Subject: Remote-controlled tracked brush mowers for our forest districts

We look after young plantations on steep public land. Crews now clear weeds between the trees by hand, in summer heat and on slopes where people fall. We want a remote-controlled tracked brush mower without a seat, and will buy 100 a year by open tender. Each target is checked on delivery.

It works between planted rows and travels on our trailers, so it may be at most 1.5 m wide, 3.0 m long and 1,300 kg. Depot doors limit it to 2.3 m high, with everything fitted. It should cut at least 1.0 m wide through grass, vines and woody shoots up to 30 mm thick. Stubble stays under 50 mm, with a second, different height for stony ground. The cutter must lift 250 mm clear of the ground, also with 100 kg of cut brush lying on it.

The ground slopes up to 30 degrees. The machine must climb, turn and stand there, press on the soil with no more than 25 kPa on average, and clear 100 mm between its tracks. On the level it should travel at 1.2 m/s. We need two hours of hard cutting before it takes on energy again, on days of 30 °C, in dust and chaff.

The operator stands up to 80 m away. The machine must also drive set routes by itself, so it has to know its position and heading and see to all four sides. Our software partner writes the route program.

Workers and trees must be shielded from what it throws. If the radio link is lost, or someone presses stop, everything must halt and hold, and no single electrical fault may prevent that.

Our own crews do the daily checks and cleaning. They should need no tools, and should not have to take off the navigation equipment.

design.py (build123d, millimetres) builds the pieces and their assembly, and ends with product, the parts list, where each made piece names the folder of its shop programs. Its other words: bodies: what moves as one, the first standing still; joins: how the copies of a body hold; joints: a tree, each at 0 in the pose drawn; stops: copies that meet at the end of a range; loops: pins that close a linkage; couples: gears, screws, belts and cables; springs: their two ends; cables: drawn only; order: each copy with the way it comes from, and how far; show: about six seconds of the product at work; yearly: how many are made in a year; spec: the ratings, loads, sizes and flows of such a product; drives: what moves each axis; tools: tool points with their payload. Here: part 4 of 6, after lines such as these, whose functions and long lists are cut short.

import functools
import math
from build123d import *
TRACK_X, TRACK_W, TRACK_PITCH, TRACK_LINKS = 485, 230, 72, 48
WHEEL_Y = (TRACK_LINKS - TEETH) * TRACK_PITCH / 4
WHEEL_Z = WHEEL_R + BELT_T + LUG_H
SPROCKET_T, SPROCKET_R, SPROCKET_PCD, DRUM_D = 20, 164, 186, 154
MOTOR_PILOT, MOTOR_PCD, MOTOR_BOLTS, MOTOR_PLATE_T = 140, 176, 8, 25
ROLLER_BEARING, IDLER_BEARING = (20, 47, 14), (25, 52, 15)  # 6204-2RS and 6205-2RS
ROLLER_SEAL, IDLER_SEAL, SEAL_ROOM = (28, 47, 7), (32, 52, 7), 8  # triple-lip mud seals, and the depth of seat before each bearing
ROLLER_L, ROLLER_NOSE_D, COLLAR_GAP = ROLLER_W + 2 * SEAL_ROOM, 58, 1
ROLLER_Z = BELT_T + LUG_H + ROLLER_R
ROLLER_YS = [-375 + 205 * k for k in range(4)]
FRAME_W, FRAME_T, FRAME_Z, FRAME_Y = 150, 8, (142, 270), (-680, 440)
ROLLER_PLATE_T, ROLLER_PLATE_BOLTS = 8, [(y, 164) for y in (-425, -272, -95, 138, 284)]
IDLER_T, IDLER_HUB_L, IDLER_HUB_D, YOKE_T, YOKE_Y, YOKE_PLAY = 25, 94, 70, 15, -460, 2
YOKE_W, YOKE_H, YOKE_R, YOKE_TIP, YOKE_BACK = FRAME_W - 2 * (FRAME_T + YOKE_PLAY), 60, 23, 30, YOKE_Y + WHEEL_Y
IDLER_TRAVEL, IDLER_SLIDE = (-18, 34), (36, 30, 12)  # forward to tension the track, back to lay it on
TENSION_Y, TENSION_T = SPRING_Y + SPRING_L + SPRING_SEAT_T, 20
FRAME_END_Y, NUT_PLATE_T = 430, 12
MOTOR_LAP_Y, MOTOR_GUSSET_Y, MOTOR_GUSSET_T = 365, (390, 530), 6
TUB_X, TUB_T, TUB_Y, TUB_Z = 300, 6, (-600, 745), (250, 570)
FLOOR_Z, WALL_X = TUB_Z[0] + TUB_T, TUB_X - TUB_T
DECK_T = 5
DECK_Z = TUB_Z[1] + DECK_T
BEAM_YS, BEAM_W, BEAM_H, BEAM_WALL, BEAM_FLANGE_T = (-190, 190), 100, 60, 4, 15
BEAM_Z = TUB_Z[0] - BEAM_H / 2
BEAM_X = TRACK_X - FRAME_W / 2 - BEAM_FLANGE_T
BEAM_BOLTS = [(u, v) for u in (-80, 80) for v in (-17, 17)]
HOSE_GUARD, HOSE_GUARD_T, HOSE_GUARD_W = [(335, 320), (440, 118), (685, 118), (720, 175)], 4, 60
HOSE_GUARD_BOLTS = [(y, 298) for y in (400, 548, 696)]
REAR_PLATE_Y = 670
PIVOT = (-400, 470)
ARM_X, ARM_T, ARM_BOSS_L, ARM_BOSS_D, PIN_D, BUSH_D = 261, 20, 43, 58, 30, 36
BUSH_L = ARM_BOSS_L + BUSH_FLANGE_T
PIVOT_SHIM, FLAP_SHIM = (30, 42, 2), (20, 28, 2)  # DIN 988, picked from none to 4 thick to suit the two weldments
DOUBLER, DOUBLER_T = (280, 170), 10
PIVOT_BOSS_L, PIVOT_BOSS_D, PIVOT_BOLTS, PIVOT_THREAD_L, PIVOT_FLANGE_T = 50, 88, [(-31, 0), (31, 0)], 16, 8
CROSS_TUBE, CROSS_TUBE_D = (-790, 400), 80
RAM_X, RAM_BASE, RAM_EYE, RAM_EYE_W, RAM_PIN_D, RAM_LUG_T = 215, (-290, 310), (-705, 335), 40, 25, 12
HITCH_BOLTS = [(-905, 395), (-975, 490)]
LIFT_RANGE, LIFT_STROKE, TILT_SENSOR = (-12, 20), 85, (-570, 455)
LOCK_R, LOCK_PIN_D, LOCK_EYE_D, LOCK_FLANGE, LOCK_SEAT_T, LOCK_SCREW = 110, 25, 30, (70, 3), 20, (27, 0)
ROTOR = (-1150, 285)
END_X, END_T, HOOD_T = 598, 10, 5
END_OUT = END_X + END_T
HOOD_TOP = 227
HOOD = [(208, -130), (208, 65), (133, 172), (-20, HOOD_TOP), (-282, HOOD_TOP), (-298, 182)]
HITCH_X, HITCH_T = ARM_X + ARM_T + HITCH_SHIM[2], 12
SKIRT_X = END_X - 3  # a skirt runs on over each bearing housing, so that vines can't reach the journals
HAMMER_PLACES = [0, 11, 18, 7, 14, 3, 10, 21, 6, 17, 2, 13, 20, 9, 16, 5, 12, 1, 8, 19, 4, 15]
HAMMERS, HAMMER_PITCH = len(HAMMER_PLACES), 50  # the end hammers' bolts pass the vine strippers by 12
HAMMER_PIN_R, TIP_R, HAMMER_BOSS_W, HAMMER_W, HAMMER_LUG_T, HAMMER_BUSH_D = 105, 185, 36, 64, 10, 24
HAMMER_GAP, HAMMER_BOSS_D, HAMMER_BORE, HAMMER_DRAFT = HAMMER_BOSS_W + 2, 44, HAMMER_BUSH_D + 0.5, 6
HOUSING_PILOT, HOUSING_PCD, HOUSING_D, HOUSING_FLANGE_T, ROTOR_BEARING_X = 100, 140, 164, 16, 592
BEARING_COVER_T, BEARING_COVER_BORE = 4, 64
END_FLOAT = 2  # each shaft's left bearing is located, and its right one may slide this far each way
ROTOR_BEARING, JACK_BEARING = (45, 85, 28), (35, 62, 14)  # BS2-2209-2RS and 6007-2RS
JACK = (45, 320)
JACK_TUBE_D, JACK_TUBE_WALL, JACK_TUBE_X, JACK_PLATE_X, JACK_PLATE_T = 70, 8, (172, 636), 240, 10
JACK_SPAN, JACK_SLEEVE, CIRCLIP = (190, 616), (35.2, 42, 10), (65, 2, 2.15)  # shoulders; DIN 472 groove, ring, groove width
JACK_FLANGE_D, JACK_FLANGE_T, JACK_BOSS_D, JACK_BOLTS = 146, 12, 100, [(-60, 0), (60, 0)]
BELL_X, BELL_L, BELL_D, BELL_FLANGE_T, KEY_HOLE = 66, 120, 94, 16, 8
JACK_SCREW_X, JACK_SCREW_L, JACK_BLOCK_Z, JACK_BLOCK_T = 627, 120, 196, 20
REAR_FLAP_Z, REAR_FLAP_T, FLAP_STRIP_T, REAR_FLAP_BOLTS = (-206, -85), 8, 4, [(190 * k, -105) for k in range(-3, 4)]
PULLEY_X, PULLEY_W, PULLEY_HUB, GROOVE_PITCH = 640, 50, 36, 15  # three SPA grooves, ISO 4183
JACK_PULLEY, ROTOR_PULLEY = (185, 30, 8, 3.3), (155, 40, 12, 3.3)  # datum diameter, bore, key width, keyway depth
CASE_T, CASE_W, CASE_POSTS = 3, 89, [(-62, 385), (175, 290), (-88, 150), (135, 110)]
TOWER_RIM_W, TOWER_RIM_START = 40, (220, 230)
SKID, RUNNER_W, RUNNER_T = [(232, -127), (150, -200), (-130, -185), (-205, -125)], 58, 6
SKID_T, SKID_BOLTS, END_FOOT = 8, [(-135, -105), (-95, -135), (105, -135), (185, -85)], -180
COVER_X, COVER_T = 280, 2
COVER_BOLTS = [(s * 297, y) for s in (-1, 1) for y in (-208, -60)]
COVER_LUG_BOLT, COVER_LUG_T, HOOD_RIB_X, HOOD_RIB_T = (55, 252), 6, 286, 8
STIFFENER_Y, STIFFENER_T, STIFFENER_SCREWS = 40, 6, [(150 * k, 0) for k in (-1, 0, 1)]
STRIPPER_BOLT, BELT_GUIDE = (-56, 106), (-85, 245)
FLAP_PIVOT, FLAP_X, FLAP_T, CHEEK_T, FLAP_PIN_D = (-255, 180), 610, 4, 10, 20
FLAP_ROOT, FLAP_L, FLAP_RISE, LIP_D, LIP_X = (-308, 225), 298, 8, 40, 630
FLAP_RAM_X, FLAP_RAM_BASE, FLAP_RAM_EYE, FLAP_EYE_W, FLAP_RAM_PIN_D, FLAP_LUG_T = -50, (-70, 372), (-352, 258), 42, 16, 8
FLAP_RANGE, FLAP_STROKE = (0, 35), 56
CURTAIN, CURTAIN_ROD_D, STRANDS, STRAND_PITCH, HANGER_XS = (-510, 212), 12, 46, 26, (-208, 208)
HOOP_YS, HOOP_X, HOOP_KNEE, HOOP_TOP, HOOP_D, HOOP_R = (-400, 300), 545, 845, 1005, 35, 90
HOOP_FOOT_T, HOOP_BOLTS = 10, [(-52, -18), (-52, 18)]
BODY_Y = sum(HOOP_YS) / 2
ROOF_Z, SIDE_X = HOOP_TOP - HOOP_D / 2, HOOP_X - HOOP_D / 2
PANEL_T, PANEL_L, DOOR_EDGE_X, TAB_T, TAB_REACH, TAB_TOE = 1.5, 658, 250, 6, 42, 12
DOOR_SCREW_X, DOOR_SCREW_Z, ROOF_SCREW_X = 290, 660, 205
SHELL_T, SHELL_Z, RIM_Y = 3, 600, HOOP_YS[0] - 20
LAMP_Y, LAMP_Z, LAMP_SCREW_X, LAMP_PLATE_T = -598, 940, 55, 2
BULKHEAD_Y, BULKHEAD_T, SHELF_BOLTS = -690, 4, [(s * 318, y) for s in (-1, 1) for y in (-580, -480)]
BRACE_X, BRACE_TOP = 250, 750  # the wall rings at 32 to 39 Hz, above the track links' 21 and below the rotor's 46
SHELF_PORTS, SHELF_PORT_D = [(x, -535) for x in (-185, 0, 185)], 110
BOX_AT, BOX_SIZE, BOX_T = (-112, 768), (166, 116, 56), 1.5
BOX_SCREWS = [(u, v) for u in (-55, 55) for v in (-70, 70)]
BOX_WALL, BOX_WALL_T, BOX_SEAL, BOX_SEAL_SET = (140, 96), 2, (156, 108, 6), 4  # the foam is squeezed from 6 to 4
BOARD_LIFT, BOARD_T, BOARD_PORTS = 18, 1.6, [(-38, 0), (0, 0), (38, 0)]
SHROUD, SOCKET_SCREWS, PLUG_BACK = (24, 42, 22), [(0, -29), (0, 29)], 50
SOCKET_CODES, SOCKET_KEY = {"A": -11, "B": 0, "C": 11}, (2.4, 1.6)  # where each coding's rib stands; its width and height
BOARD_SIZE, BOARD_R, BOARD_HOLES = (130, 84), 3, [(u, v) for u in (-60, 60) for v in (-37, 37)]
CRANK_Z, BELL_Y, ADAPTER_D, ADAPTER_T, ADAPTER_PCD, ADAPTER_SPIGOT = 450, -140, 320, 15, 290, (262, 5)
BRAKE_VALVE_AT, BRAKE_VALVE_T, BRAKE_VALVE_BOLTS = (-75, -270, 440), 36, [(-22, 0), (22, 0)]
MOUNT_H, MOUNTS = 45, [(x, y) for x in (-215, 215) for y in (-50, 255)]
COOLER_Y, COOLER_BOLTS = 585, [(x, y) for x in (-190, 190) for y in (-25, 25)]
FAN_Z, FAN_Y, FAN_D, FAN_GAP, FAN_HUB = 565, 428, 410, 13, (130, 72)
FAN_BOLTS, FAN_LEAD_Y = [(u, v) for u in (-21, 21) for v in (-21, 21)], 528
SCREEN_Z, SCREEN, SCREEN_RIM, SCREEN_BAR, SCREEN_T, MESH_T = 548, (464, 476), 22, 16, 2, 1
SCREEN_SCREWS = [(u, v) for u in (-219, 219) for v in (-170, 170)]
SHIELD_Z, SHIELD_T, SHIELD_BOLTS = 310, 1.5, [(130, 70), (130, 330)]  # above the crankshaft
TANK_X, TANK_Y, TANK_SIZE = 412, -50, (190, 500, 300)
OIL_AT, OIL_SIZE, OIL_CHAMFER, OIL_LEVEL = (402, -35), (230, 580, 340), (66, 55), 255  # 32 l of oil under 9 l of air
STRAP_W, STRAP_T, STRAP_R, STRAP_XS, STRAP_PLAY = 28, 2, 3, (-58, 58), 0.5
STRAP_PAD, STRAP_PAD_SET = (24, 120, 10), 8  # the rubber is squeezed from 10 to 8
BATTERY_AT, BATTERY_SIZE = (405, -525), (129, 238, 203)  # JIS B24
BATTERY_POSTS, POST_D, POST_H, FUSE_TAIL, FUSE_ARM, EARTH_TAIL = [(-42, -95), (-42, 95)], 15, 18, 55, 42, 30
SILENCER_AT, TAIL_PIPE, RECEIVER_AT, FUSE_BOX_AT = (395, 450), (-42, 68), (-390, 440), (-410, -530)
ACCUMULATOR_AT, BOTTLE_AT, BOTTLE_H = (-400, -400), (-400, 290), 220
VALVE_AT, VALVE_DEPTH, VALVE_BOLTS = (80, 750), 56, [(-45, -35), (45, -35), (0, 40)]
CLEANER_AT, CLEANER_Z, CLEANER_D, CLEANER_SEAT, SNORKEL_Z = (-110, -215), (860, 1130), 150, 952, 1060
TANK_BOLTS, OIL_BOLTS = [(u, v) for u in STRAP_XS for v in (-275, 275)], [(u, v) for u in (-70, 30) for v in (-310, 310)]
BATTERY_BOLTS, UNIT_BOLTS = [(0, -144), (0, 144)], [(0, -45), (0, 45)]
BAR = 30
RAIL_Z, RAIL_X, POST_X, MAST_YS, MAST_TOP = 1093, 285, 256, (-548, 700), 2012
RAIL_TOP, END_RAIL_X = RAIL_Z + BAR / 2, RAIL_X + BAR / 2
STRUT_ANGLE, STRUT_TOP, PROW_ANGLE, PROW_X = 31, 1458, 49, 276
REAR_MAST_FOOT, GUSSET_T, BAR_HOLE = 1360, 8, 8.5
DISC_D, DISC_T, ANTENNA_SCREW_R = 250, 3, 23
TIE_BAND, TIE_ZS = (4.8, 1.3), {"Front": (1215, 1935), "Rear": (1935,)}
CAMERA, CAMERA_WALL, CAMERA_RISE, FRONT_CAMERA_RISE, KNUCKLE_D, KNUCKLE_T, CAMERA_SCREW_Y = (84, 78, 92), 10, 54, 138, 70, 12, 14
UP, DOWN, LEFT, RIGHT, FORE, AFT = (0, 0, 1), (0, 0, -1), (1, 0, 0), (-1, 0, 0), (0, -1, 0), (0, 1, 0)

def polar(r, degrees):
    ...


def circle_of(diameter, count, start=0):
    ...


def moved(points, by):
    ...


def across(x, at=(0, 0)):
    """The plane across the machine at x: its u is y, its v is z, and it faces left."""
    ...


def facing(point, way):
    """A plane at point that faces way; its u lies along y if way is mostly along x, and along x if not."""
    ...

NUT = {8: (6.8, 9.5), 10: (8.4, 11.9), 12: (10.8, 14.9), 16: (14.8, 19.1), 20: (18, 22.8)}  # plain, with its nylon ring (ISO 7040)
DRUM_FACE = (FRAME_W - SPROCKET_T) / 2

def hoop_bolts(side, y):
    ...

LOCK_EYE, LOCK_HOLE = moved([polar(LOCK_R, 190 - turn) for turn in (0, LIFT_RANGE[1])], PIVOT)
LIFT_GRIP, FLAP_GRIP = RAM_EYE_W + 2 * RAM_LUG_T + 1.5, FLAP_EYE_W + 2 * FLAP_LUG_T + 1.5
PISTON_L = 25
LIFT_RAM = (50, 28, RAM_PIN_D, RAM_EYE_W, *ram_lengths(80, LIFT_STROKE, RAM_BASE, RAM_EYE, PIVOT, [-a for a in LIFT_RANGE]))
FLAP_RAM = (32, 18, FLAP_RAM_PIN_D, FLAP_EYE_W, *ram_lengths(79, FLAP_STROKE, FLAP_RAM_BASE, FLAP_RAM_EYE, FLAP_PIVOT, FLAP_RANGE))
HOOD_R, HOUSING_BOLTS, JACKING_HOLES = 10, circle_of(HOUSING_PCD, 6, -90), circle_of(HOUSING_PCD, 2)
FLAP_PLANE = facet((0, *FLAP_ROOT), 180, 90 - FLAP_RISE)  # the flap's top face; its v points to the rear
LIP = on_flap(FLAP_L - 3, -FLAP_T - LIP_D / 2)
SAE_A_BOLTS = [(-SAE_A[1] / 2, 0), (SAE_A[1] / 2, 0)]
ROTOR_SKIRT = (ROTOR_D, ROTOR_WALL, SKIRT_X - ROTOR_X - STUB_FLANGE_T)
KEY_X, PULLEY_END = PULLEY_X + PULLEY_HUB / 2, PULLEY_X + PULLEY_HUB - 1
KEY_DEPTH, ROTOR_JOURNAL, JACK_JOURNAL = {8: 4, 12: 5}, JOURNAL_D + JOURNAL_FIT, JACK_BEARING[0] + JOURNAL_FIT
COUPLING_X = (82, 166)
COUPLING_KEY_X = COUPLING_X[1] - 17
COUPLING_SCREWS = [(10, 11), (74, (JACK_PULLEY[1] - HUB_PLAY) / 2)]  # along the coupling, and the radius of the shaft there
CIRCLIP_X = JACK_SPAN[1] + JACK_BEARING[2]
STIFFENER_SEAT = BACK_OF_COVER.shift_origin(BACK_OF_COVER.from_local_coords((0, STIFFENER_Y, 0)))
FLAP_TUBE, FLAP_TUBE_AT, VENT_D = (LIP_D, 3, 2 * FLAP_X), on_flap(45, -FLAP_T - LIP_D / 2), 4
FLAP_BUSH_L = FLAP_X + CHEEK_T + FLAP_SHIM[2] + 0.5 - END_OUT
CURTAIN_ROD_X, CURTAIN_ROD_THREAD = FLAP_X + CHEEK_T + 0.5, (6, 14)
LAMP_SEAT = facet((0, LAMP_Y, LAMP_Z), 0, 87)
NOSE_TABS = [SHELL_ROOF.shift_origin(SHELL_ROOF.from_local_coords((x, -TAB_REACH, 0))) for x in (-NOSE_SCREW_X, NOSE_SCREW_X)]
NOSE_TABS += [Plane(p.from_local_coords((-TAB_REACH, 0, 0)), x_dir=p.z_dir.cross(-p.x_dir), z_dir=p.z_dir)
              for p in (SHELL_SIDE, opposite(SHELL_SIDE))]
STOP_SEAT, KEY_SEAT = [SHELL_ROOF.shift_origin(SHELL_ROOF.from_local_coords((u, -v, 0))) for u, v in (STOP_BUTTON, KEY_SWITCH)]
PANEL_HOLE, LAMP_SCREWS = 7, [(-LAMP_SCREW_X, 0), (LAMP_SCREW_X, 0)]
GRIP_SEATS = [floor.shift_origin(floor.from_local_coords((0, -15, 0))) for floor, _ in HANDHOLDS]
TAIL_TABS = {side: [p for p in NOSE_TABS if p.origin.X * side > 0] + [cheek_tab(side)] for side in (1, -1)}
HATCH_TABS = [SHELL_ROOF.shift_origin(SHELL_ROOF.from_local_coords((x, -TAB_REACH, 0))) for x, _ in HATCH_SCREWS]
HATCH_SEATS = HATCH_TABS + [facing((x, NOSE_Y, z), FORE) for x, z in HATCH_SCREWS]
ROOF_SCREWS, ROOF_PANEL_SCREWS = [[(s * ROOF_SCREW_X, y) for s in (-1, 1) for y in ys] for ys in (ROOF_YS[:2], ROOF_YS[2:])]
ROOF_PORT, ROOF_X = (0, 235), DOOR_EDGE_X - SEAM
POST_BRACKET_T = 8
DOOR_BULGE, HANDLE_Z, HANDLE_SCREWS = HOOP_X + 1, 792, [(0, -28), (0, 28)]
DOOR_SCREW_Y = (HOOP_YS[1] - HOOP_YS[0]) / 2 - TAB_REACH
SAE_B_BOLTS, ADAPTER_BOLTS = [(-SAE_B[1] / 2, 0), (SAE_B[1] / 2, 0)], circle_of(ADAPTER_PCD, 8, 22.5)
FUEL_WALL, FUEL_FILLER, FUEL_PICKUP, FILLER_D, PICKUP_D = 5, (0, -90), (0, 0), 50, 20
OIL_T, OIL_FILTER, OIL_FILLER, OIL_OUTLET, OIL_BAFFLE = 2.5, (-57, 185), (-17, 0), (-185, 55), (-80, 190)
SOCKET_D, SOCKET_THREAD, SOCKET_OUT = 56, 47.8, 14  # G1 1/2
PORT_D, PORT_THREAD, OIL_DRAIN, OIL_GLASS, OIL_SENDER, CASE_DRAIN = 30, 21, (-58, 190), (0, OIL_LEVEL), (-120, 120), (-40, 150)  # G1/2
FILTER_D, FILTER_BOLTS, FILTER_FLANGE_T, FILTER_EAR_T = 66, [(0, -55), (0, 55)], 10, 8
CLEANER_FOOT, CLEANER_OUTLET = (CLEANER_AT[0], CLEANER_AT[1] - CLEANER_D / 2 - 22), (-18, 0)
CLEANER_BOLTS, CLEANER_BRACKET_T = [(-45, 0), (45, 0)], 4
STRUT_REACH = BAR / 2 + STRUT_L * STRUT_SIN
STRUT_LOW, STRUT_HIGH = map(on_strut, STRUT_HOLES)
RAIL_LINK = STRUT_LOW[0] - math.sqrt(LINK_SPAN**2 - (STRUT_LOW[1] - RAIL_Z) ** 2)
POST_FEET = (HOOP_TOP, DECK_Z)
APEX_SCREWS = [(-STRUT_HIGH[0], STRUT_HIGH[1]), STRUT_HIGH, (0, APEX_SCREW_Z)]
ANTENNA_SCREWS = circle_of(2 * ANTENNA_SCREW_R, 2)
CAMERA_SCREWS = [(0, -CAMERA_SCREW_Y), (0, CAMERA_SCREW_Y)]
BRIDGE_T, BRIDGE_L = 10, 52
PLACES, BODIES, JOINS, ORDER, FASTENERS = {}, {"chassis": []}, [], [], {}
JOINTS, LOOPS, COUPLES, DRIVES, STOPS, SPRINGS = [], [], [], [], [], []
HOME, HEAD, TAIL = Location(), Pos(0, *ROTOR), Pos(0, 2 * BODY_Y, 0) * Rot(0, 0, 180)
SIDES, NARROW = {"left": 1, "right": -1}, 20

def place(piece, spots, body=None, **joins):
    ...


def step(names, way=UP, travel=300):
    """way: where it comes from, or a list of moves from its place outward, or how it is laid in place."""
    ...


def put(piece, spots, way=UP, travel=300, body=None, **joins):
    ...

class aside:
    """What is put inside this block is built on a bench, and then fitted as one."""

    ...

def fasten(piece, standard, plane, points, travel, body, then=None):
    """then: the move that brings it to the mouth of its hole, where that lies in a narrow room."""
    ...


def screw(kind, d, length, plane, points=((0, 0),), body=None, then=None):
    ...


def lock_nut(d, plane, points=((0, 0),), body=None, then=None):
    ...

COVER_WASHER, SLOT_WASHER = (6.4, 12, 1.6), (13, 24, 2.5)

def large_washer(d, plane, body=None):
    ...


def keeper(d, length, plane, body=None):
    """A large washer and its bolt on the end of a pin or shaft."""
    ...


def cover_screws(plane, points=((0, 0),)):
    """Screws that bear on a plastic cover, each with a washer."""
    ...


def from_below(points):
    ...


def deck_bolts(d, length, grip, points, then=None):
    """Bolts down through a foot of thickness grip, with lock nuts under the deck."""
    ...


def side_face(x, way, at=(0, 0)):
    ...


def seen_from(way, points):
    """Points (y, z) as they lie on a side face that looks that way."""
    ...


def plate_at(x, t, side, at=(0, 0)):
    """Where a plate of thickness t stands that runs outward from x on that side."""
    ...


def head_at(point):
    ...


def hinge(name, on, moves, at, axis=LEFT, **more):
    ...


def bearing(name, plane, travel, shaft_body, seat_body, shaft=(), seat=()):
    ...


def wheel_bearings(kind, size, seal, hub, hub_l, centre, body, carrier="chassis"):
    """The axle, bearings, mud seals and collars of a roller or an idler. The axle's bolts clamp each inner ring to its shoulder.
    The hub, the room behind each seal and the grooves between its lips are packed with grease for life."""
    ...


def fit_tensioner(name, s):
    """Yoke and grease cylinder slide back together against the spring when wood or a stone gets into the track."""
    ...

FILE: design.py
def build_track_unit(name, s):
    x, out, inward, half = s * TRACK_X, (s, 0, 0), (-s, 0, 0), FRAME_W / 2
    with aside(f"{name} track unit", out, 400):
        frame = put(f"{name.title()} track frame", Pos(x, 0, 0))
        put("Tension plate", facing((x, TENSION_Y + TENSION_T, WHEEL_Z), FORE), DOWN, 150, weld=frame)
        seat = TRACK_X - half
        put("Frame end plate", facing((x, FRAME_END_Y, WHEEL_Z), FORE), AFT, 100, weld=frame)
        put("Nut plate", [plate_at(seat + FRAME_T, NUT_PLATE_T, s, (y, BEAM_Z)) for y in BEAM_YS], DOWN, 150, weld=frame)
        plate = put("Motor plate", plate_at(seat - MOTOR_PLATE_T, MOTOR_PLATE_T, s, (WHEEL_Y, WHEEL_Z)), inward, 100, weld=frame)
        for z, way in zip(FRAME_Z, (-1, 1)):
            gusset = Pos(s * seat, 0, z + way * MOTOR_GUSSET_T / 2) * Rot(0, 90 - 90 * s, 0) * Pos(0, 0, -MOTOR_GUSSET_T / 2)
            put("Motor gusset", gusset, (0, 0, way), 100, weld=frame + plate)
        flange, drive = side_face(s * seat, s, (WHEEL_Y, WHEEL_Z)), f"{name} sprocket"
        motor = step(place("Travel motor", flange) + place("Travel drum", flange, drive), out, 300)
        screw("Bolt", 12, 45, side_face(s * (seat - MOTOR_PLATE_T), -s, (WHEEL_Y, WHEEL_Z)), circle_of(MOTOR_PCD, MOTOR_BOLTS, 22.5))
        sprocket = put("Sprocket", flange.offset(DRUM_FACE), out, 150, drive)
        screw("Bolt", 12, 35, flange.offset(DRUM_FACE + SPROCKET_T), circle_of(SPROCKET_PCD, MOTOR_BOLTS), drive)
        hinge(drive, "chassis", drive, (x, WHEEL_Y, WHEEL_Z))
        DRIVES.append({"joint": drive, "by": motor, "rated": 700, "peak": 1100, "speed": 580, "brake": True})  # at 175 and 275 bar, 30 l/min

        centre, yoke = (x, -WHEEL_Y, WHEEL_Z), fit_tensioner(name, s)
        with aside(f"{name} idler", FORE, 300, f"{name} idler"):
            hub = put("Idler hub", side_face(x, s, centre[1:]))
            wheels = [(f"{name} idler", put("Idler disc", side_face(x, s, centre[1:]).offset(-IDLER_T / 2), out, 100, weld=hub))]
            wheel_bearings("Idler", IDLER_BEARING, IDLER_SEAL, hub, IDLER_HUB_L, centre, f"{name} idler", yoke)
        for way in (1, -1):
            leg = side_face(x + way * YOKE_W / 2, way, centre[1:])
            put("Idler slide", leg, (way, 0, 0), 40, yoke)
            screw("Bolt", 12, 50, leg.offset(IDLER_SLIDE[2]), body=yoke)
            put("Roller plate", across(x + way * (half + ROLLER_PLATE_T / 2) - ROLLER_PLATE_T / 2), (way, 0, 0), 100)
            screw("Bolt", 10, 30, side_face(x + way * (half + ROLLER_PLATE_T), way), seen_from(way, ROLLER_PLATE_BOLTS))
            lock_nut(10, side_face(x + way * (half - FRAME_T), -way), seen_from(-way, ROLLER_PLATE_BOLTS), then=(0, 0, -200))
        for k, y in enumerate(ROLLER_YS, 1):
            with aside(f"{name} roller {k}", DOWN, 200, f"{name} roller {k}"):
                wheels.append((f"{name} roller {k}", put("Roller", side_face(x, 1, (y, ROLLER_Z)))))
                wheel_bearings("Roller", ROLLER_BEARING, ROLLER_SEAL, wheels[-1][1], ROLLER_L, (x, y, ROLLER_Z), f"{name} roller {k}")
        for way in (1, -1):
            screw("Bolt", 10, 25, side_face(x + way * (half + ROLLER_PLATE_T), way), seen_from(way, [(y, ROLLER_Z) for y in ROLLER_YS]))
    for y in BEAM_YS:
        screw("Bolt", 12, 35, side_face(s * BEAM_X, -s, (y, BEAM_Z)), BEAM_BOLTS, then=(0, 0, -200))
    with aside(f"{name} hose guard", DOWN, 250):
        side = put("Hose guard side", plate_at(TUB_X, HOSE_GUARD_T, s))
        put("Hose guard shoe", plate_at(TUB_X + HOSE_GUARD_T, HOSE_GUARD_W, s), out, 100, weld=side)
    screw("Bolt", 8, 25, side_face(s * (TUB_X + HOSE_GUARD_T), s), seen_from(s, HOSE_GUARD_BOLTS))
    for y, z in HOSE_GUARD_BOLTS:
        lock_nut(8, side_face(s * WALL_X, -s, (y, z)), then=(0, 0, 400) if y < REAR_PLATE_Y else None)
    track = put("Track", Pos(x, 0, WHEEL_Z), "wound")  # it is endless, and laid on with the idler slid back
    COUPLES.extend({"follows": joint, "drive": drive, "between": wheel + sprocket, "belt": track[0]} for joint, wheel in wheels)


def ram_line(x, base, eye):
    return Plane((x, *base), x_dir=LEFT, z_dir=Vector(0, *eye) - Vector(0, *base))


def ram_ports(size, x, base, eye):
    line = ram_line(x, base, eye)
    return [Plane(line.location * Pos(0, 0.6 * size[0] + 6, z)) for z in (size[4] + 5, size[5] - 5)]


def fit_ram(name, kind, x, base, eye, on, to, way):
    """A cylinder between two forks. Its pins go in from way."""
    size, grip, thread = {"Lift": (LIFT_RAM, LIFT_GRIP, 10), "Flap": (FLAP_RAM, FLAP_GRIP, 8)}[kind]
    line = ram_line(x, base, eye)
    ram = step(place(f"{kind} cylinder", line, f"{name} barrel") + place(f"{kind} cylinder rod", line, f"{name} rod"),
               [(0, 0, 90), (30 * way, 0, 0), (0, 0, 400)])
    for at, body in ((base, on), (eye, to)):
        put(f"{kind} ram pin", side_face(x + way * (grip - 0.5) / 2, way, at), (way, 0, 0), grip + 5, body)
        keeper(thread, 2 * thread, side_face(x - way * (grip + 0.5) / 2, -way, at), body)
    hinge(f"{name} swing", on, f"{name} barrel", (x, *base))
    JOINTS.append({"name": f"{name} stroke", "type": "slide", "on": f"{name} barrel", "moves": f"{name} rod", "at": [x, *base],
                   "axis": list(line.z_dir), "range": [size[4] - size[6], size[5] - size[6] - PISTON_L]})
    LOOPS.append({"between": [f"{name} rod", to], "at": [x, *eye], "axis": list(LEFT)})
    return ram


def build_lift():
    with aside("lift frame", FORE, 500, "head"):
        tube = put("Lift tube", across(0, CROSS_TUBE))
        for s in (1, -1):
            for way in (-1, 1):
                put("Ram eye lug", plate_at(RAM_X + way * (RAM_EYE_W / 2 + 0.5 + RAM_LUG_T / 2) - RAM_LUG_T / 2, RAM_LUG_T, s), (s, 0, 0),
                    120, weld=tube)
        bosses = []
        for s in (1, -1):
            arm = put("Lift arm", plate_at(ARM_X, ARM_T, s), (s, 0, 0), 100, weld=tube)
            bosses.append(put("Arm boss", side_face(s * (WALL_X - PIVOT_SHIM[2] - 0.5 - BUSH_L), s, PIVOT), (s, 0, 0), 100, weld=arm))
        for s, seat in zip((1, -1), bosses):
            put("Pivot bush", side_face(s * (WALL_X - PIVOT_SHIM[2] - 0.5 - BUSH_L), s, PIVOT), (s, 0, 0), 100, press=seat)
        put("Tilt sensor", side_face(ARM_X, -1, TILT_SENSOR), RIGHT, 50)
        screw("Button screw", 6, 16, side_face(ARM_X - 4, -1, TILT_SENSOR), [(-20, 0), (20, 0)])
    for name, s in SIDES.items():
        seat = side_face(s * (WALL_X + PIVOT_BOSS_L), s, PIVOT)
        put("Pivot shim", side_face(s * WALL_X, -s, PIVOT), FORE, 250)
        put("Pivot pin", seat, (s, 0, 0), 120)
        screw("Bolt", 8, 20, seat.offset(PIVOT_FLANGE_T), PIVOT_BOLTS)
        put("Grease nipple", seat.offset(PIVOT_FLANGE_T), (s, 0, 0), 20)
        lock = side_face(s * (TUB_X + DOUBLER_T + LOCK_SEAT_T), s, LOCK_HOLE)
        put("Lock pin", lock, (s, 0, 0), 100)
        thumb_screws([Plane(lock.location * Pos(*LOCK_SCREW, LOCK_FLANGE[1]))])
    hinge("lift", "chassis", "head", (0, *PIVOT), RIGHT, range=list(LIFT_RANGE))
    rams = [fit_ram(f"{name} ram", "Lift", s * RAM_X, RAM_BASE, RAM_EYE, "chassis", "head", -s) for name, s in SIDES.items()]
    # Both cylinders together, on their shortest lever (120 mm), at 80 bar and at the relief valve's 100 bar; a throttle sets the speed.
    DRIVES.append({"joint": "lift", "by": rams[0], "rated": 3770, "peak": 4700, "speed": 7, "brake": True})


def fit_strap(name, piece, base, height):
    with aside(name):
        strap = put(piece, base)
        put("Strap pad", base * Pos(0, 0, height + STRAP_PAD_SET - STRAP_PAD[2]), DOWN, 300, glue=strap)


def build_power_pack():
    floor, under = Plane.XY.offset(FLOOR_Z), facing((0, 0, TUB_Z[0]), DOWN)
    for s in (1, -1):
        put("Edge trim", across(s * (TUB_X - TUB_T / 2)).location * Pos(0, 0, TUB_T / 2), LEFT, 30, snap=["Tub-1"])
    put("Engine mount", [floor.location * Pos(*p) for p in MOUNTS], UP, 400)
    screw("Bolt", 10, 20, under, from_below(MOUNTS))
    put("Cooler", Pos(0, COOLER_Y, FLOOR_Z), UP, 700)
    screw("Bolt", 10, 20, under, from_below(moved(COOLER_BOLTS, (0, COOLER_Y))))
    with aside("power pack", [(0, -40, 0), (0, 0, 800)]):  # it is lowered ahead of its place, and slid back with the fan into the shroud
        put("Engine", Pos(0, 0, CRANK_Z))
        pulley = facing((0, FAN_Y, FAN_Z), AFT)
        put("Fan", pulley, AFT, 100)
        screw("Cap screw", 8, 50, pulley.offset(FAN_HUB[1] / 2), FAN_BOLTS)
        put("Heat shield", Pos(0, 0, CRANK_Z), UP, 150)
        screw("Bolt", 8, 16, Plane.XY.offset(CRANK_Z + SHIELD_Z + SHIELD_T), SHIELD_BOLTS)
        bell = facing((0, BELL_Y, CRANK_Z), FORE)
        put("Pump adapter", bell, FORE, 100)
        screw("Bolt", 10, 35, bell.offset(ADAPTER_T), ADAPTER_BOLTS)
        put("Pumps", bell.offset(ADAPTER_T), FORE, 100)
        screw("Bolt", 12, 30, bell.offset(ADAPTER_T + 16), SAE_B_BOLTS)
        pad = facing(BRAKE_VALVE_AT, RIGHT)
        put("Brake valve", pad, RIGHT, 50)
        screw("Cap screw", 8, 50, pad.offset(BRAKE_VALVE_T), BRAKE_VALVE_BOLTS)
    screw("Bolt", 10, 25, floor.offset(MOUNT_H + 12), MOUNTS, then=(0, 0, 700))

    with aside("fuel tank"):
        base = Pos(-TANK_X, TANK_Y, DECK_Z)
        tank = put("Fuel tank", base)
        put("Tank cap", base * Pos(*FUEL_FILLER, TANK_SIZE[2]), UP, 60, press=tank)
        put("Fuel pick-up", base * Pos(*FUEL_PICKUP, TANK_SIZE[2]), UP, 300, press=tank)
    for k, u in enumerate(STRAP_XS, 1):
        fit_strap(f"tank strap {k}", "Tank strap", base * Pos(u, 0, 0), TANK_SIZE[2])
    deck_bolts(8, 20, STRAP_T, moved(TANK_BOLTS, (-TANK_X, TANK_Y)))
    with aside("oil tank"):
        base, (x, y), (width, length, height) = Pos(*OIL_AT, DECK_Z), OIL_AT, OIL_SIZE
        on_wall = lambda way, spot: side_face(x + way * width / 2, way, (y + spot[0], DECK_Z + spot[1]))
        on_roof = lambda spot: Plane(base * Pos(*spot, height))
        ports = {"Drain plug": facing((base * Pos(*OIL_DRAIN)).position, DOWN), "Sight glass": on_wall(1, OIL_GLASS),
                 "Oil temperature sensor": on_wall(-1, OIL_SENDER), "Case drain nipple": on_wall(-1, CASE_DRAIN)}
        mouths, seat = {"Suction strainer": on_wall(-1, OIL_OUTLET), "Oil cap": on_roof(OIL_FILLER)}, on_roof(OIL_FILTER)
        bottom = put("Oil tank floor", base)
        put("Oil tank baffle", facing((x, y + OIL_BAFFLE[0], DECK_Z + OIL_T), FORE), weld=bottom)
        shell = put("Oil tank shell", base, weld=bottom)
        for way in (1, -1):
            put("Oil tank end", facing((x, y + way * (length - OIL_T) / 2 + OIL_T / 2, DECK_Z), FORE), (0, way, 0), 100, weld=shell + bottom)
        for fitting, port in {**ports, **mouths}.items():
            put("Port socket" if fitting in ports else "Weld socket", port, port.z_dir, 50, weld=bottom if fitting == "Drain plug" else shell)
        put("Filter flange", seat, UP, 50, weld=shell)
        for fitting, port in {**ports, **mouths}.items():
            put(fitting, port.offset(SOCKET_OUT), port.z_dir, 180 if fitting == "Suction strainer" else 30)
        put("Return filter", seat.offset(FILTER_FLANGE_T), UP, 220)
        screw("Bolt", 8, 16, seat.offset(FILTER_FLANGE_T + FILTER_EAR_T), FILTER_BOLTS)
    deck_bolts(8, 20, OIL_T, moved(OIL_BOLTS, OIL_AT))
    base = Pos(*BATTERY_AT, DECK_Z)
    battery = put("Battery", base)
    fit_strap("battery strap", "Battery strap", base, BATTERY_SIZE[2])
    deck_bolts(8, 20, STRAP_T, moved(BATTERY_BOLTS, BATTERY_AT))
    put("Main fuse", base * Pos(*BATTERY_POSTS[1], BATTERY_SIZE[2]), UP, 50, clamp=battery)
    put("Earth clamp", base * Pos(*BATTERY_POSTS[0], BATTERY_SIZE[2]) * Rot(Z=-90), UP, 50, clamp=battery)
    for unit, at, way in (("Silencer", SILENCER_AT, AFT), ("Radio receiver", RECEIVER_AT, UP), ("Fuse box", FUSE_BOX_AT, UP)):
        put(unit, Pos(*at, DECK_Z), way)
        screw("Bolt", 8, 16, facing((*at, TUB_Z[1]), DOWN), UNIT_BOLTS)
    for unit, at in (("Accumulator", ACCUMULATOR_AT), ("Coolant bottle", BOTTLE_AT)):
        put(unit, Pos(*at, DECK_Z) * Rot(Z=90))
        screw("Bolt", 8, 16, facing((*at, TUB_Z[1]), DOWN), [p[::-1] for p in UNIT_BOLTS])

    with aside("bulkhead"):
        wall = put("Bulkhead", HOME)
        put("Bulkhead brace", [plate_at(BRACE_X, BULKHEAD_T, s) for s in (1, -1)], AFT, 300, weld=wall)
        panel, valves = [facing((x, BULKHEAD_Y, z), FORE) for x, z in (BOX_AT, VALVE_AT)]
        half = put("Controller wall", panel, FORE, 100, weld=wall)
        put("Controller wall", panel.location * Rot(0, 0, 180), FORE, 100, weld=wall + half)
        put("Hose grommet", [Pos(*p, DECK_Z + BULKHEAD_T) for p in SHELF_PORTS], UP, 30, snap=wall)
        put("Board spacer", [panel.location * Pos(*p) for p in BOARD_HOLES], FORE, 30)
        with aside("controller", FORE, 100):
            board = put("Controller board", panel.offset(BOARD_LIFT))
            sockets = [put(f"Controller socket {code}", panel.location * Pos(*p), AFT, 50, solder=board)
                       for code, p in zip(SOCKET_CODES, BOARD_PORTS)]
        for x, z in moved(BOARD_PORTS, BOX_AT):
            screw("Cap screw", 3, 10, facing((x, BULKHEAD_Y + BULKHEAD_T, z), AFT), SOCKET_SCREWS)
        screw("Cap screw", 3, 8, panel.offset(BOARD_LIFT + BOARD_T), BOARD_HOLES)
        with aside("controller cover", FORE, 100):
            cover = put("Controller cover", panel)
            put("Controller seal", panel.offset(BOX_SIZE[2] - BOX_T - BOX_SEAL[2]), AFT, 100, glue=cover)
        screw("Button screw", 4, 6, panel.offset(BOX_T), BOX_SCREWS)
        put("Valve block", valves.offset(-BULKHEAD_T), AFT, 100)
        screw("Bolt", 8, 16, valves, VALVE_BOLTS)
    deck_bolts(8, 20, BULKHEAD_T, SHELF_BOLTS)
    for code, port, socket in zip(SOCKET_CODES, BOARD_PORTS, sockets):
        put(f"Controller plug {code}", panel.location * Pos(*port), [(0, 30, 0), (0, 0, 300)], snap=socket)

def build_rotor():
    # Each pair of lugs is welded on a bush as its gauge. The welded rotor is balanced on a machine; its weights are left out
    with aside("rotor", DOWN, 500, "rotor"):
        tube = put("Rotor tube", across(0, ROTOR))
        stubs = [put(f"{name.title()} rotor stub", side_face(0, s, ROTOR), (s, 0, 0), 100, weld=tube) for name, s in SIDES.items()]
        for s, stub in zip((1, -1), stubs):
            put("Rotor skirt", across(s * (SKIRT_X - ROTOR_SKIRT[2] / 2), ROTOR), (s, 0, 0), 120, weld=stub)
        stations = [((k - (HAMMERS - 1) / 2) * HAMMER_PITCH, 360 * n / HAMMERS) for k, n in enumerate(HAMMER_PLACES)]
        for x, angle in stations:
            lugs = [across(x + u, ROTOR).location * Rot(0, 0, angle) for u in (HAMMER_GAP / 2, -HAMMER_GAP / 2 - HAMMER_LUG_T)]
            put("Hammer lug", lugs, (0, *polar(1, angle)), 150, weld=tube)
        for k, (x, angle) in enumerate(stations, 1):
            at, grip, way = head_at(polar(HAMMER_PIN_R, angle)), HAMMER_GAP / 2 + HAMMER_LUG_T, -1 if x > 0 else 1  # bolts draw inward
            with aside(f"hammer {k}", (0, *polar(1, angle)), 150):
                put("Hammer", across(x, at).location * Rot(0, 0, angle), body=f"hammer {k}")
                put("Hammer bush", across(x - HAMMER_GAP / 2, at), LEFT, 60)
            screw("Bolt", 16, 80, side_face(x + way * grip, way, at), then=(0, *polar(150, angle)))
            lock_nut(16, side_face(x - way * grip, -way, at))
            hinge(f"hammer {k}", "rotor", f"hammer {k}", (x, *at), slack=True)
    for s, stub in zip((1, -1), stubs):
        wall = side_face(s * END_OUT, s, ROTOR)
        put("Rotor housing", wall, (s, 0, 0), 150)
        seat = wall.offset(ROTOR_BEARING_X - END_OUT + (END_FLOAT if s < 0 else 0))
        bearing("Rotor bearing", seat, ((s, 0, 0), 120), "rotor", "head", stub)  # pressed on by its inner ring
        if s > 0:
            put("Locating ring", seat.offset(ROTOR_BEARING[2]), LEFT, 100)
            put("Rotor sleeve", seat.offset(ROTOR_BEARING[2]), LEFT, 100, "rotor")
        else:
            keeper(12, 25, seat.offset(ROTOR_BEARING[2]), "rotor")
        put("Slot filler", plate_at(END_X, END_T, s, ROTOR), DOWN, 150)
        cover, face = put("Bearing cover", wall.offset(HOUSING_FLANGE_T), (s, 0, 0), 100), wall.offset(HOUSING_FLANGE_T + BEARING_COVER_T)
        screw("Bolt", 10, 30, face, HOUSING_BOLTS)
        if s < 0:
            put("Housing plug", face, RIGHT, 30, press=cover)
    hinge("rotor", "head", "rotor", (0, *ROTOR))


def fit_key(name, x, at, d, width, body, way=AFT):
    put(name, Plane((x, at[0] + d / 2 - KEY_DEPTH[width], at[1]), x_dir=LEFT, z_dir=AFT), way, 12, body)


def build_drive_unit():
    axis = head_at(JACK)
    (inner, outer), width = JACK_SPAN, JACK_BEARING[2]
    # The bell's register and both bearing seats are ground in line after welding. Each bearing is pressed on by its inner ring.
    with aside("drive unit", [(-125, 0, 0), (0, 0, 250)]):
        tube = put("Cross tube", across(0, axis))
        put("Jackshaft housing", side_face(JACK_PLATE_X, -1, axis), RIGHT, 100, weld=tube)
        seat = across(BELL_X, axis)
        put("Motor bell", seat, RIGHT, 50, weld=tube)
        with aside("jackshaft", LEFT, 600):
            shaft = put("Jackshaft", across(0, axis), body="jackshaft")
            bearing("Jackshaft bearing", across(outer, axis), (LEFT, 80), "jackshaft", "head", shaft)
        put("Circlip", across(CIRCLIP_X, axis), LEFT, 60, snap=tube)
        bearing("Jackshaft bearing", across(inner - width, axis), (RIGHT, 150), "jackshaft", "head", shaft)
        put("Jackshaft sleeve", across(COUPLING_X[1], axis), RIGHT, 150, "jackshaft")
        fit_key("Key 8x7", COUPLING_KEY_X, axis, JACK_PULLEY[1], 8, "jackshaft", [(0, 12, 0), (-120, 0, 0)])
        put("Coupling", across(COUPLING_X[0], axis), RIGHT, 200, "jackshaft")
        motor = step(place("Rotor motor", seat) + place("Rotor motor shaft", seat, "jackshaft"), RIGHT, 70)
        screw("Bolt", 10, 30, side_face(BELL_X - 14, -1, axis), SAE_A_BOLTS)
        for along, radius in COUPLING_SCREWS:
            screw("Set screw", 6, 12, Plane((COUPLING_X[0] + along, axis[0], axis[1] + radius + 12)), body="jackshaft", then=(0, 0, 40))
    put("Jackshaft housing", across(END_OUT, axis), LEFT, 100)
    for face, then in ((side_face(JACK_PLATE_X + JACK_PLATE_T, 1, axis), None), (side_face(END_X, -1, axis), (-60, 0, 200))):
        fasten("Washer M12", "ISO7089 M12", face, JACK_BOLTS, 30, None, then)
        screw("Bolt", 12, 25, face.offset(SLOT_WASHER[2]), JACK_BOLTS, then=then)
    with aside("jack screw", DOWN, 90):  # it pushes the drive unit up to tension the belt
        under = lambda z: facing((JACK_SCREW_X, *head_at((JACK[0], z))), DOWN)
        screw("Bolt", 12, JACK_SCREW_L, under(JACK[1] - JACK_BOSS_D / 2 - JACK_SCREW_L))
        fasten("Nut M12", "ISO4032 M12", under(JACK_BLOCK_Z - NUT[12][0]).reverse(), [(0, 0)], 100, None)
    hinge("jackshaft", "head", "jackshaft", (400, *axis))
    DRIVES.append({"joint": "jackshaft", "by": motor, "rated": 75, "peak": 106, "speed": 13800})  # at 230 and 320 bar, 54 l/min


def fit_belt_drive():
    axis = head_at(JACK)
    put("Jackshaft sleeve", across(CIRCLIP_X, axis), LEFT, 60, "jackshaft")
    pulleys = []
    for name, size, at, body in (("Rotor", ROTOR_PULLEY, ROTOR, "rotor"), ("Jackshaft", JACK_PULLEY, axis, "jackshaft")):
        fit_key("Key 8x7" if size[2] == 8 else "Key 12x8", KEY_X, at, size[1], size[2], body)
        pulleys += put(f"{name} pulley", across(PULLEY_X, at), LEFT, 100, body)
        keeper(12, 25, across(PULLEY_X + PULLEY_HUB, at), body)
    belt = put("Belt", across(PULLEY_X, ROTOR), "wound")  # it is endless, and laid on with the drive unit lowered
    COUPLES.append({"follows": "rotor", "drive": "jackshaft", "between": pulleys, "belt": belt[0]})


def lug_pair(piece, x, gap, t, way, travel, weld):
    for side in (1, -1):
        put(piece, across(x + side * (gap + t) / 2 - t / 2, ROTOR), way, travel, weld=weld)


CHAINS = [f"chain {k + 1}" for k in range(STRANDS)]


def build_head():
    with aside("flail head", FORE, 600, "head"):
        hood = put("Hood", HEAD)
        for name, s in SIDES.items():
            wall = put(f"{name.title()} end plate", plate_at(END_X, END_T, s, ROTOR), (s, 0, 0), 100, weld=hood)
            put("Hitch lug", plate_at(HITCH_X, HITCH_T, s, ROTOR), (0, 0.8, 0.6), 200, weld=hood)
            if s > 0:
                put("Case post", [across(END_OUT, head_at(p)) for p in CASE_POSTS], LEFT, 100, weld=wall)
                put("Tower rim", across(END_X - TOWER_RIM_W, ROTOR), RIGHT, 100, weld=wall)
                put("Jack block", HEAD * Pos(JACK_SCREW_X, JACK[0], JACK_BLOCK_Z), LEFT, 100, weld=wall)
        put("Weld nut M8", [facing((x, *head_at((y, HOOD_TOP - HOOD_T))), DOWN) for x, y in COVER_BOLTS], DOWN, 50, weld=hood)
        put("Hood rib", [plate_at(HOOD_RIB_X, HOOD_RIB_T, s, ROTOR) for s in (1, -1)], (0, -0.6, 0.8), 100, weld=hood)
        put("Cover lug", across(2 * COVER_T - COVER_X, ROTOR), weld=hood)
        put("Bearing stand", across(JACK_PLATE_X, ROTOR), weld=hood)
        lug_pair("Flap ram stand", FLAP_RAM_X, FLAP_EYE_W + 1, FLAP_LUG_T, UP, 300, hood)
        inside = facing((0, *head_at((HOOD[0][0] - HOOD_T, 0))), FORE)
        screw("Button screw", 8, 30, inside, REAR_FLAP_BOLTS)
        put("Rear flap", inside.offset(-HOOD_T - REAR_FLAP_T), AFT, 50)
        strip = inside.offset(-HOOD_T - REAR_FLAP_T - FLAP_STRIP_T)
        put("Rear flap strip", strip, AFT, 50)
        lock_nut(8, facing(strip.origin, AFT), from_below(REAR_FLAP_BOLTS))
        for s in (1, -1):
            put("Vine stripper", plate_at(END_X - END_T, END_T, s, ROTOR), DOWN, 450)
            screw("Bolt", 10, 20, side_face(s * END_OUT, s, head_at(STRIPPER_BOLT)))
        build_drive_unit()
        build_rotor()
        fit_belt_drive()
        put("Case post", side_face(END_OUT + CASE_W, -1, head_at(BELT_GUIDE)), LEFT, 100)  # bolted: it keeps the belt from whipping
        screw("Bolt", 8, 20, side_face(END_X, -1, head_at(BELT_GUIDE)), then=(-150, 0, 200))
        for name, s in SIDES.items():
            with aside(f"{name} skid", (s, 0, 0), 150):
                plate = put("Skid plate", plate_at(END_OUT, SKID_T, s, ROTOR))
                runner = put("Skid runner", plate_at(END_X, RUNNER_W, s, ROTOR), DOWN, 100, weld=plate)
                if s < 0:
                    put("Bearing guard", plate_at(END_X + RUNNER_W - RUNNER_T - 4, RUNNER_T, s, ROTOR), UP, 200, weld=runner)
            screw("Bolt", 10, 20, side_face(s * (END_OUT + SKID_T), s, ROTOR), seen_from(s, SKID_BOLTS))
        with aside("belt case", LEFT, 150):
            lid = put("Case lid", across(END_OUT + CASE_W, ROTOR))
            band = put("Rear case band", across(END_OUT, ROTOR), RIGHT, 100, weld=lid)
            put("Front case band", across(END_OUT, ROTOR), RIGHT, 100, weld=lid + band)
        screw("Bolt", 8, 16, across(END_OUT + CASE_W + CASE_T, ROTOR), CASE_POSTS)

        with aside("flap", FORE, 300, "flap"):
            sheet = put("Flap sheet", HEAD * FLAP_PLANE.location)
            lip = put("Lip tube", across(0, head_at(LIP)), DOWN, 100, weld=sheet)
            stiffener = put("Flap tube", across(0, head_at(FLAP_TUBE_AT)), DOWN, 100, weld=sheet)
            put("Rod hanger", [across(x - FLAP_T / 2, ROTOR) for x in HANGER_XS], DOWN, 100, weld=sheet)
            lug_pair("Flap lug", FLAP_RAM_X, FLAP_EYE_W + 1, FLAP_LUG_T, UP, 100, sheet)
            for s in (1, -1):
                put("Flap cheek", plate_at(FLAP_X, CHEEK_T, s, ROTOR), (s, 0, 0), 100, weld=sheet + lip + stiffener)
            for s in (1, -1):
                put("Tube plug", side_face(s * LIP_X, s, head_at(LIP)), (s, 0, 0), 40, press=lip)
        pivot, rail = head_at(FLAP_PIVOT), head_at(CURTAIN)
        for s in (1, -1):
            put("Flap shim", side_face(s * (FLAP_X + CHEEK_T), s, pivot), (s, 0, 0), 40)
            put("Flap bush", side_face(s * END_OUT, s, pivot), (s, 0, 0), 40)
            screw("Bolt", 12, 50, side_face(s * (END_OUT + FLAP_BUSH_L + 4), s, pivot))
            lock_nut(12, side_face(s * END_X, -s, pivot))
        hinge("flap", "head", "flap", (0, *pivot), range=list(FLAP_RANGE))
        ram = fit_ram("flap ram", "Flap", FLAP_RAM_X, head_at(FLAP_RAM_BASE), head_at(FLAP_RAM_EYE), "head", "flap", -1)
        # Pulling on its shortest lever (70 mm), at 40 bar and at its port relief's 50 bar.
        DRIVES.append({"joint": "flap", "by": ram, "rated": 155, "peak": 190, "speed": 20, "brake": True})
        put("Curtain rod", across(0, rail), LEFT, 1300, "flap")
        strands = []
        for k, name in enumerate(CHAINS):
            at = ((k - (STRANDS - 1) / 2) * STRAND_PITCH, *rail)
            strands += place("Chain", Pos(*at), name)
            hinge(name, "flap", name, at, slack=True)
        step(strands, "threaded")
        for s in (1, -1):
            keeper(6, 12, side_face(s * CURTAIN_ROD_X, s, rail), "flap")
        with aside("motor cover"):
            top = put("Motor cover", HEAD)
            for name, s in SIDES.items():
                put(f"{name.title()} cover side", HEAD, (s, 0, 0), 100, weld=top)
            put("Cover stiffener", HEAD * STIFFENER_SEAT.offset(-COVER_T - STIFFENER_T).location, DOWN, 250)
            screw("Button screw", 8, 10, Plane(HEAD * STIFFENER_SEAT.location), STIFFENER_SCREWS)
        screw("Button screw", 8, 10, side_face(COVER_T - COVER_X, -1, head_at(COVER_LUG_BOLT)))
        screw("Bolt", 8, 16, Plane.XY.offset(ROTOR[1] + HOOD_TOP + COVER_T), moved(COVER_BOLTS, (0, ROTOR[0])))
    for s in (1, -1):
        shims = [side_face(s * (ARM_X + ARM_T), s, p) for p in HITCH_BOLTS]  # picked by thickness to fill the gap between the weldments
        FASTENERS["Washer M16"] = "ISO7089 M16"
        put("Washer M16", shims, (0, 0.6, 0.8), 60, "head")
        screw("Bolt", 16, 60, side_face(s * (HITCH_X + HITCH_T), s), seen_from(s, HITCH_BOLTS), "head")
        lock_nut(16, side_face(s * ARM_X, -s), seen_from(-s, HITCH_BOLTS), "head")


def build_body():
    for y, turn, name in zip(HOOP_YS, (HOME, TAIL), ("front", "rear")):
        with aside(f"{name} hoop", UP, 600):
            hoop = put("Hoop", Pos(0, y, 0))
            for s in (1, -1):
                put("Hoop foot", Pos(s * HOOP_X, y, DECK_Z) * Rot(0, 0, 90 - 90 * s), DOWN, 50, weld=hoop)
            inner = HOOP_YS[0] + TAB_REACH
            flats = [Plane((s * x, inner, ROOF_Z), x_dir=RIGHT, z_dir=UP) for x in (ROOF_SCREW_X, DOOR_SCREW_X) for s in (1, -1)]
            flats += [Plane((s * SIDE_X, inner, DOOR_SCREW_Z), x_dir=(0, 0, s), z_dir=(s, 0, 0)) for s in (1, -1)]
            flats += [p.offset(-SHELL_T) for p in NOSE_TABS + (HATCH_TABS if name == "rear" else [])]
            for k, tab in enumerate(Plane(turn * p.location) for p in flats):
                put("Roof arm" if name == "rear" and k < 2 else "Cover tab", tab, -tab.z_dir, 50, weld=hoop)
            if name == "front":
                put("Post bracket", [Pos(s * POST_X, MAST_YS[0], HOOP_TOP) for s in (1, -1)], FORE, 100, weld=hoop)
                put("Cleaner bracket", Pos(CLEANER_AT[0], 0, 0), DOWN, 100, weld=hoop)
        deck_bolts(10, 30, HOOP_FOOT_T, hoop_bolts(1, y) + hoop_bolts(-1, y), then=(0, 1.5 * (y - BODY_Y), 0))
    put("Air cleaner", HOME)
    screw("Bolt", 8, 16, facing((*CLEANER_FOOT, CLEANER_SEAT - CLEANER_BRACKET_T), DOWN), CLEANER_BOLTS)
    posts = [(s * POST_X, 0) for s in (1, -1)]
    put("Front post", [Pos(x, MAST_YS[0], POST_FEET[0]) for x, _ in posts], UP, 100)
    screw("Button screw", 8, 25, facing((0, MAST_YS[0], HOOP_TOP - POST_BRACKET_T), DOWN), posts)
    with aside("nose", [(0, -200, 0), (0, 0, 600)]):
        put("Nose cover", HOME)
        put("Lamp", LAMP_SEAT, LAMP_SEAT.z_dir, 100)
        inside = facing(LAMP_SEAT.offset(-SHELL_T).origin, -LAMP_SEAT.z_dir)
        put("Lamp plate", inside, inside.z_dir, 20)
        screw("Button screw", 6, 16, inside.offset(LAMP_PLATE_T), LAMP_SCREWS)
        for seat in GRIP_SEATS:
            put("Nose grip", seat, seat.z_dir, 100)
            cover_screws(facing(seat.offset(-SHELL_T).origin, -seat.z_dir))
    for tab in NOSE_TABS:
        cover_screws(tab)
    for s in (1, -1):
        put("Rear post", Pos(s * POST_X, MAST_YS[1], POST_FEET[1]), UP, 100)
        screw("Button screw", 8, 25, facing((s * POST_X, MAST_YS[1], TUB_Z[1]), DOWN))
    panel = put("Roof panel", Pos(0, 0, ROOF_Z))
    put("Cover grommet", Pos(*ROOF_PORT, ROOF_Z + SHELL_T), UP, 30, snap=panel)
    cover_screws(Plane.XY.offset(ROOF_Z + SHELL_T), ROOF_PANEL_SCREWS)


def thumb_screws(seats):
    for seat in seats:
        put("Thumb screw", seat, seat.z_dir, 10)


def fit_service_covers():
    # All of these come off with the sensor frame in place, and without a tool.
    # Doors: fuel, oil, their filters and the coolant bottle. Top cover: the air cleaner. Screen: the core's dirty face.
    # Hatch: the radiator cap, the engine's oil filler and its belt. Tail covers: the spark arrester and the radio.
    with aside("right tail", RIGHT, 350):
        put("Right tail cover", TAIL)
        for switch, spot in (("Stop button", STOP_SEAT), ("Key switch", KEY_SEAT)):
            seat = Plane(TAIL * spot.location)
            put(switch, seat, seat.z_dir, 100)
            put("Stop button nut", seat.offset(-SHELL_T - 6), -seat.z_dir, 60)
    put("Left tail cover", TAIL, LEFT, 350)
    thumb_screws([Plane(TAIL * tab.location) for tab in TAIL_TABS[1] + TAIL_TABS[-1]])
    put("Tail hatch", TAIL, AFT, 450)
    thumb_screws([Plane(TAIL * seat.location) for seat in HATCH_SEATS])
    inlet = facing((0, REAR_PLATE_Y + DECK_T, SCREEN_Z), AFT)
    with aside("chaff screen", AFT, 150):
        frame = put("Screen frame", inlet.offset(MESH_T))
        put("Screen mesh", inlet, FORE, 50, weld=frame)
    thumb_screws([Plane(inlet.location * Pos(*p, MESH_T + SCREEN_T)) for p in SCREEN_SCREWS])
    put("Top cover", HOME, UP, 400)
    thumb_screws([Plane((*p, ROOF_Z + SHELL_T)) for p in ROOF_SCREWS])
    for name, s in SIDES.items():
        turn = Pos(0, BODY_Y, 0) * Rot(0, 0, 90 - 90 * s)
        with aside(f"{name} door", (0.8 * s, 0, 0.6), 200):
            put("Door", turn)
            put("Door handle", turn * across(DOOR_BULGE + PANEL_T, (0, HANDLE_Z)).location, (s, 0, 0), 50)
            screw("Button screw", 5, 10, side_face(s * DOOR_BULGE, -s, (BODY_Y, HANDLE_Z)), HANDLE_SCREWS)
        ends = (BODY_Y - DOOR_SCREW_Y, BODY_Y + DOOR_SCREW_Y)
        put("Thumb screw", [Pos(s * DOOR_SCREW_X, y, ROOF_Z + PANEL_T) for y in ends], UP, 10)
        put("Thumb screw", [side_face(s * (SIDE_X + PANEL_T), s, (y, DOOR_SCREW_Z)) for y in ends], (s, 0, 0), 10)


def level_bar(start, way):
    return Plane(start, x_dir=UP, z_dir=way)


def leaning_bar(foot, out, up, angle):
    sine, cosine = polar(1, 90 - angle)
    return Plane(foot, x_dir=Vector(up) * sine + Vector(out) * cosine, z_dir=Vector(up) * cosine - Vector(out) * sine)


def through_bar(spots, way, length=40):
    """Screws through the profile at these points of its axis, their heads toward way. Each washer spans the slot and its lips."""
    for spot in spots:
        screw("Button screw", 8, length, large_washer(8, facing(spot, way).offset(BAR / 2)))


def link(a, b, side):
    put("Link plate", Plane(a, x_dir=b - a, z_dir=side).offset(BAR / 2), side, 40)
    through_bar([a, b], -Vector(side))


def build_mast(name, y):
    at = lambda out, spot: Vector(0, y, spot[1]) + Vector(out) * spot[0]
    for out in (FORE, LEFT, RIGHT):
        put("Camera strut" if (name, out) == ("Front", FORE) else "Strut",
            leaning_bar(at(out, (STRUT_REACH, RAIL_TOP)), out, UP, STRUT_ANGLE), Vector(out) * 0.8 + Vector(UP) * 0.6, 100)
        link(at(out, STRUT_LOW), at(out, (RAIL_LINK, RAIL_Z)), LEFT if out == FORE else AFT)
        if out == FORE:
            if name == "Rear":
                put("Rear mast", Pos(0, y, REAR_MAST_FOOT), AFT, 100)
            link(at(out, STRUT_HIGH), at(out, (0, STRUT_HIGH[1])), LEFT)
    put("Apex plate", facing((0, y + BAR / 2 + GUSSET_T, 0), FORE), AFT, 50)
    through_bar([Vector(x, y, z) for x, z in APEX_SCREWS], FORE)
    top = Plane((0, y, MAST_TOP))
    put("Ground plane", top, UP, 50)
    screw("Button screw", 8, 25, top.offset(DISC_T))
    put("Antenna", top.offset(DISC_T), UP, 50)
    screw("Cap screw", 4, 10, facing(top.origin, DOWN), ANTENNA_SCREWS)
    put("Cable tie", [Pos(0, y, z) for z in TIE_ZS[name]], "tied", tie=[f"{name} mast-1"])


def fit_camera(name, pivot, looks, tilt, cheek, rise):
    sine, cosine = polar(1, 90 - tilt)
    axle = Vector(UP).cross(Vector(looks))
    seat = Plane(pivot, x_dir=axle, z_dir=Vector(UP) * cosine + Vector(looks) * sine)
    with aside(f"{name} camera", seat.z_dir, 150):
        bridge = put("Camera bridge", seat.offset(rise - BRIDGE_T))
        for s in (1, -1):
            put(cheek, seat.location * plate_at(BAR / 2, KNUCKLE_T, s).location, axle * s, 50, weld=bridge)
        put("Camera housing", seat.offset(rise), seat.z_dir, 50)
        put("Camera", seat.offset(rise + CAMERA_WALL), axle, 100)
        screw("Cap screw", 5, 30, Plane(seat.offset(rise - BRIDGE_T).origin, x_dir=axle, z_dir=-seat.z_dir), CAMERA_SCREWS)
    screw("Button screw", 8, 65, facing(pivot, -axle).offset(BAR / 2 + KNUCKLE_T))
    lock_nut(8, facing(pivot, axle).offset(BAR / 2 + KNUCKLE_T))
    return seat.offset(rise + CAMERA[2] / 2)


CAMERA_EYES = {}
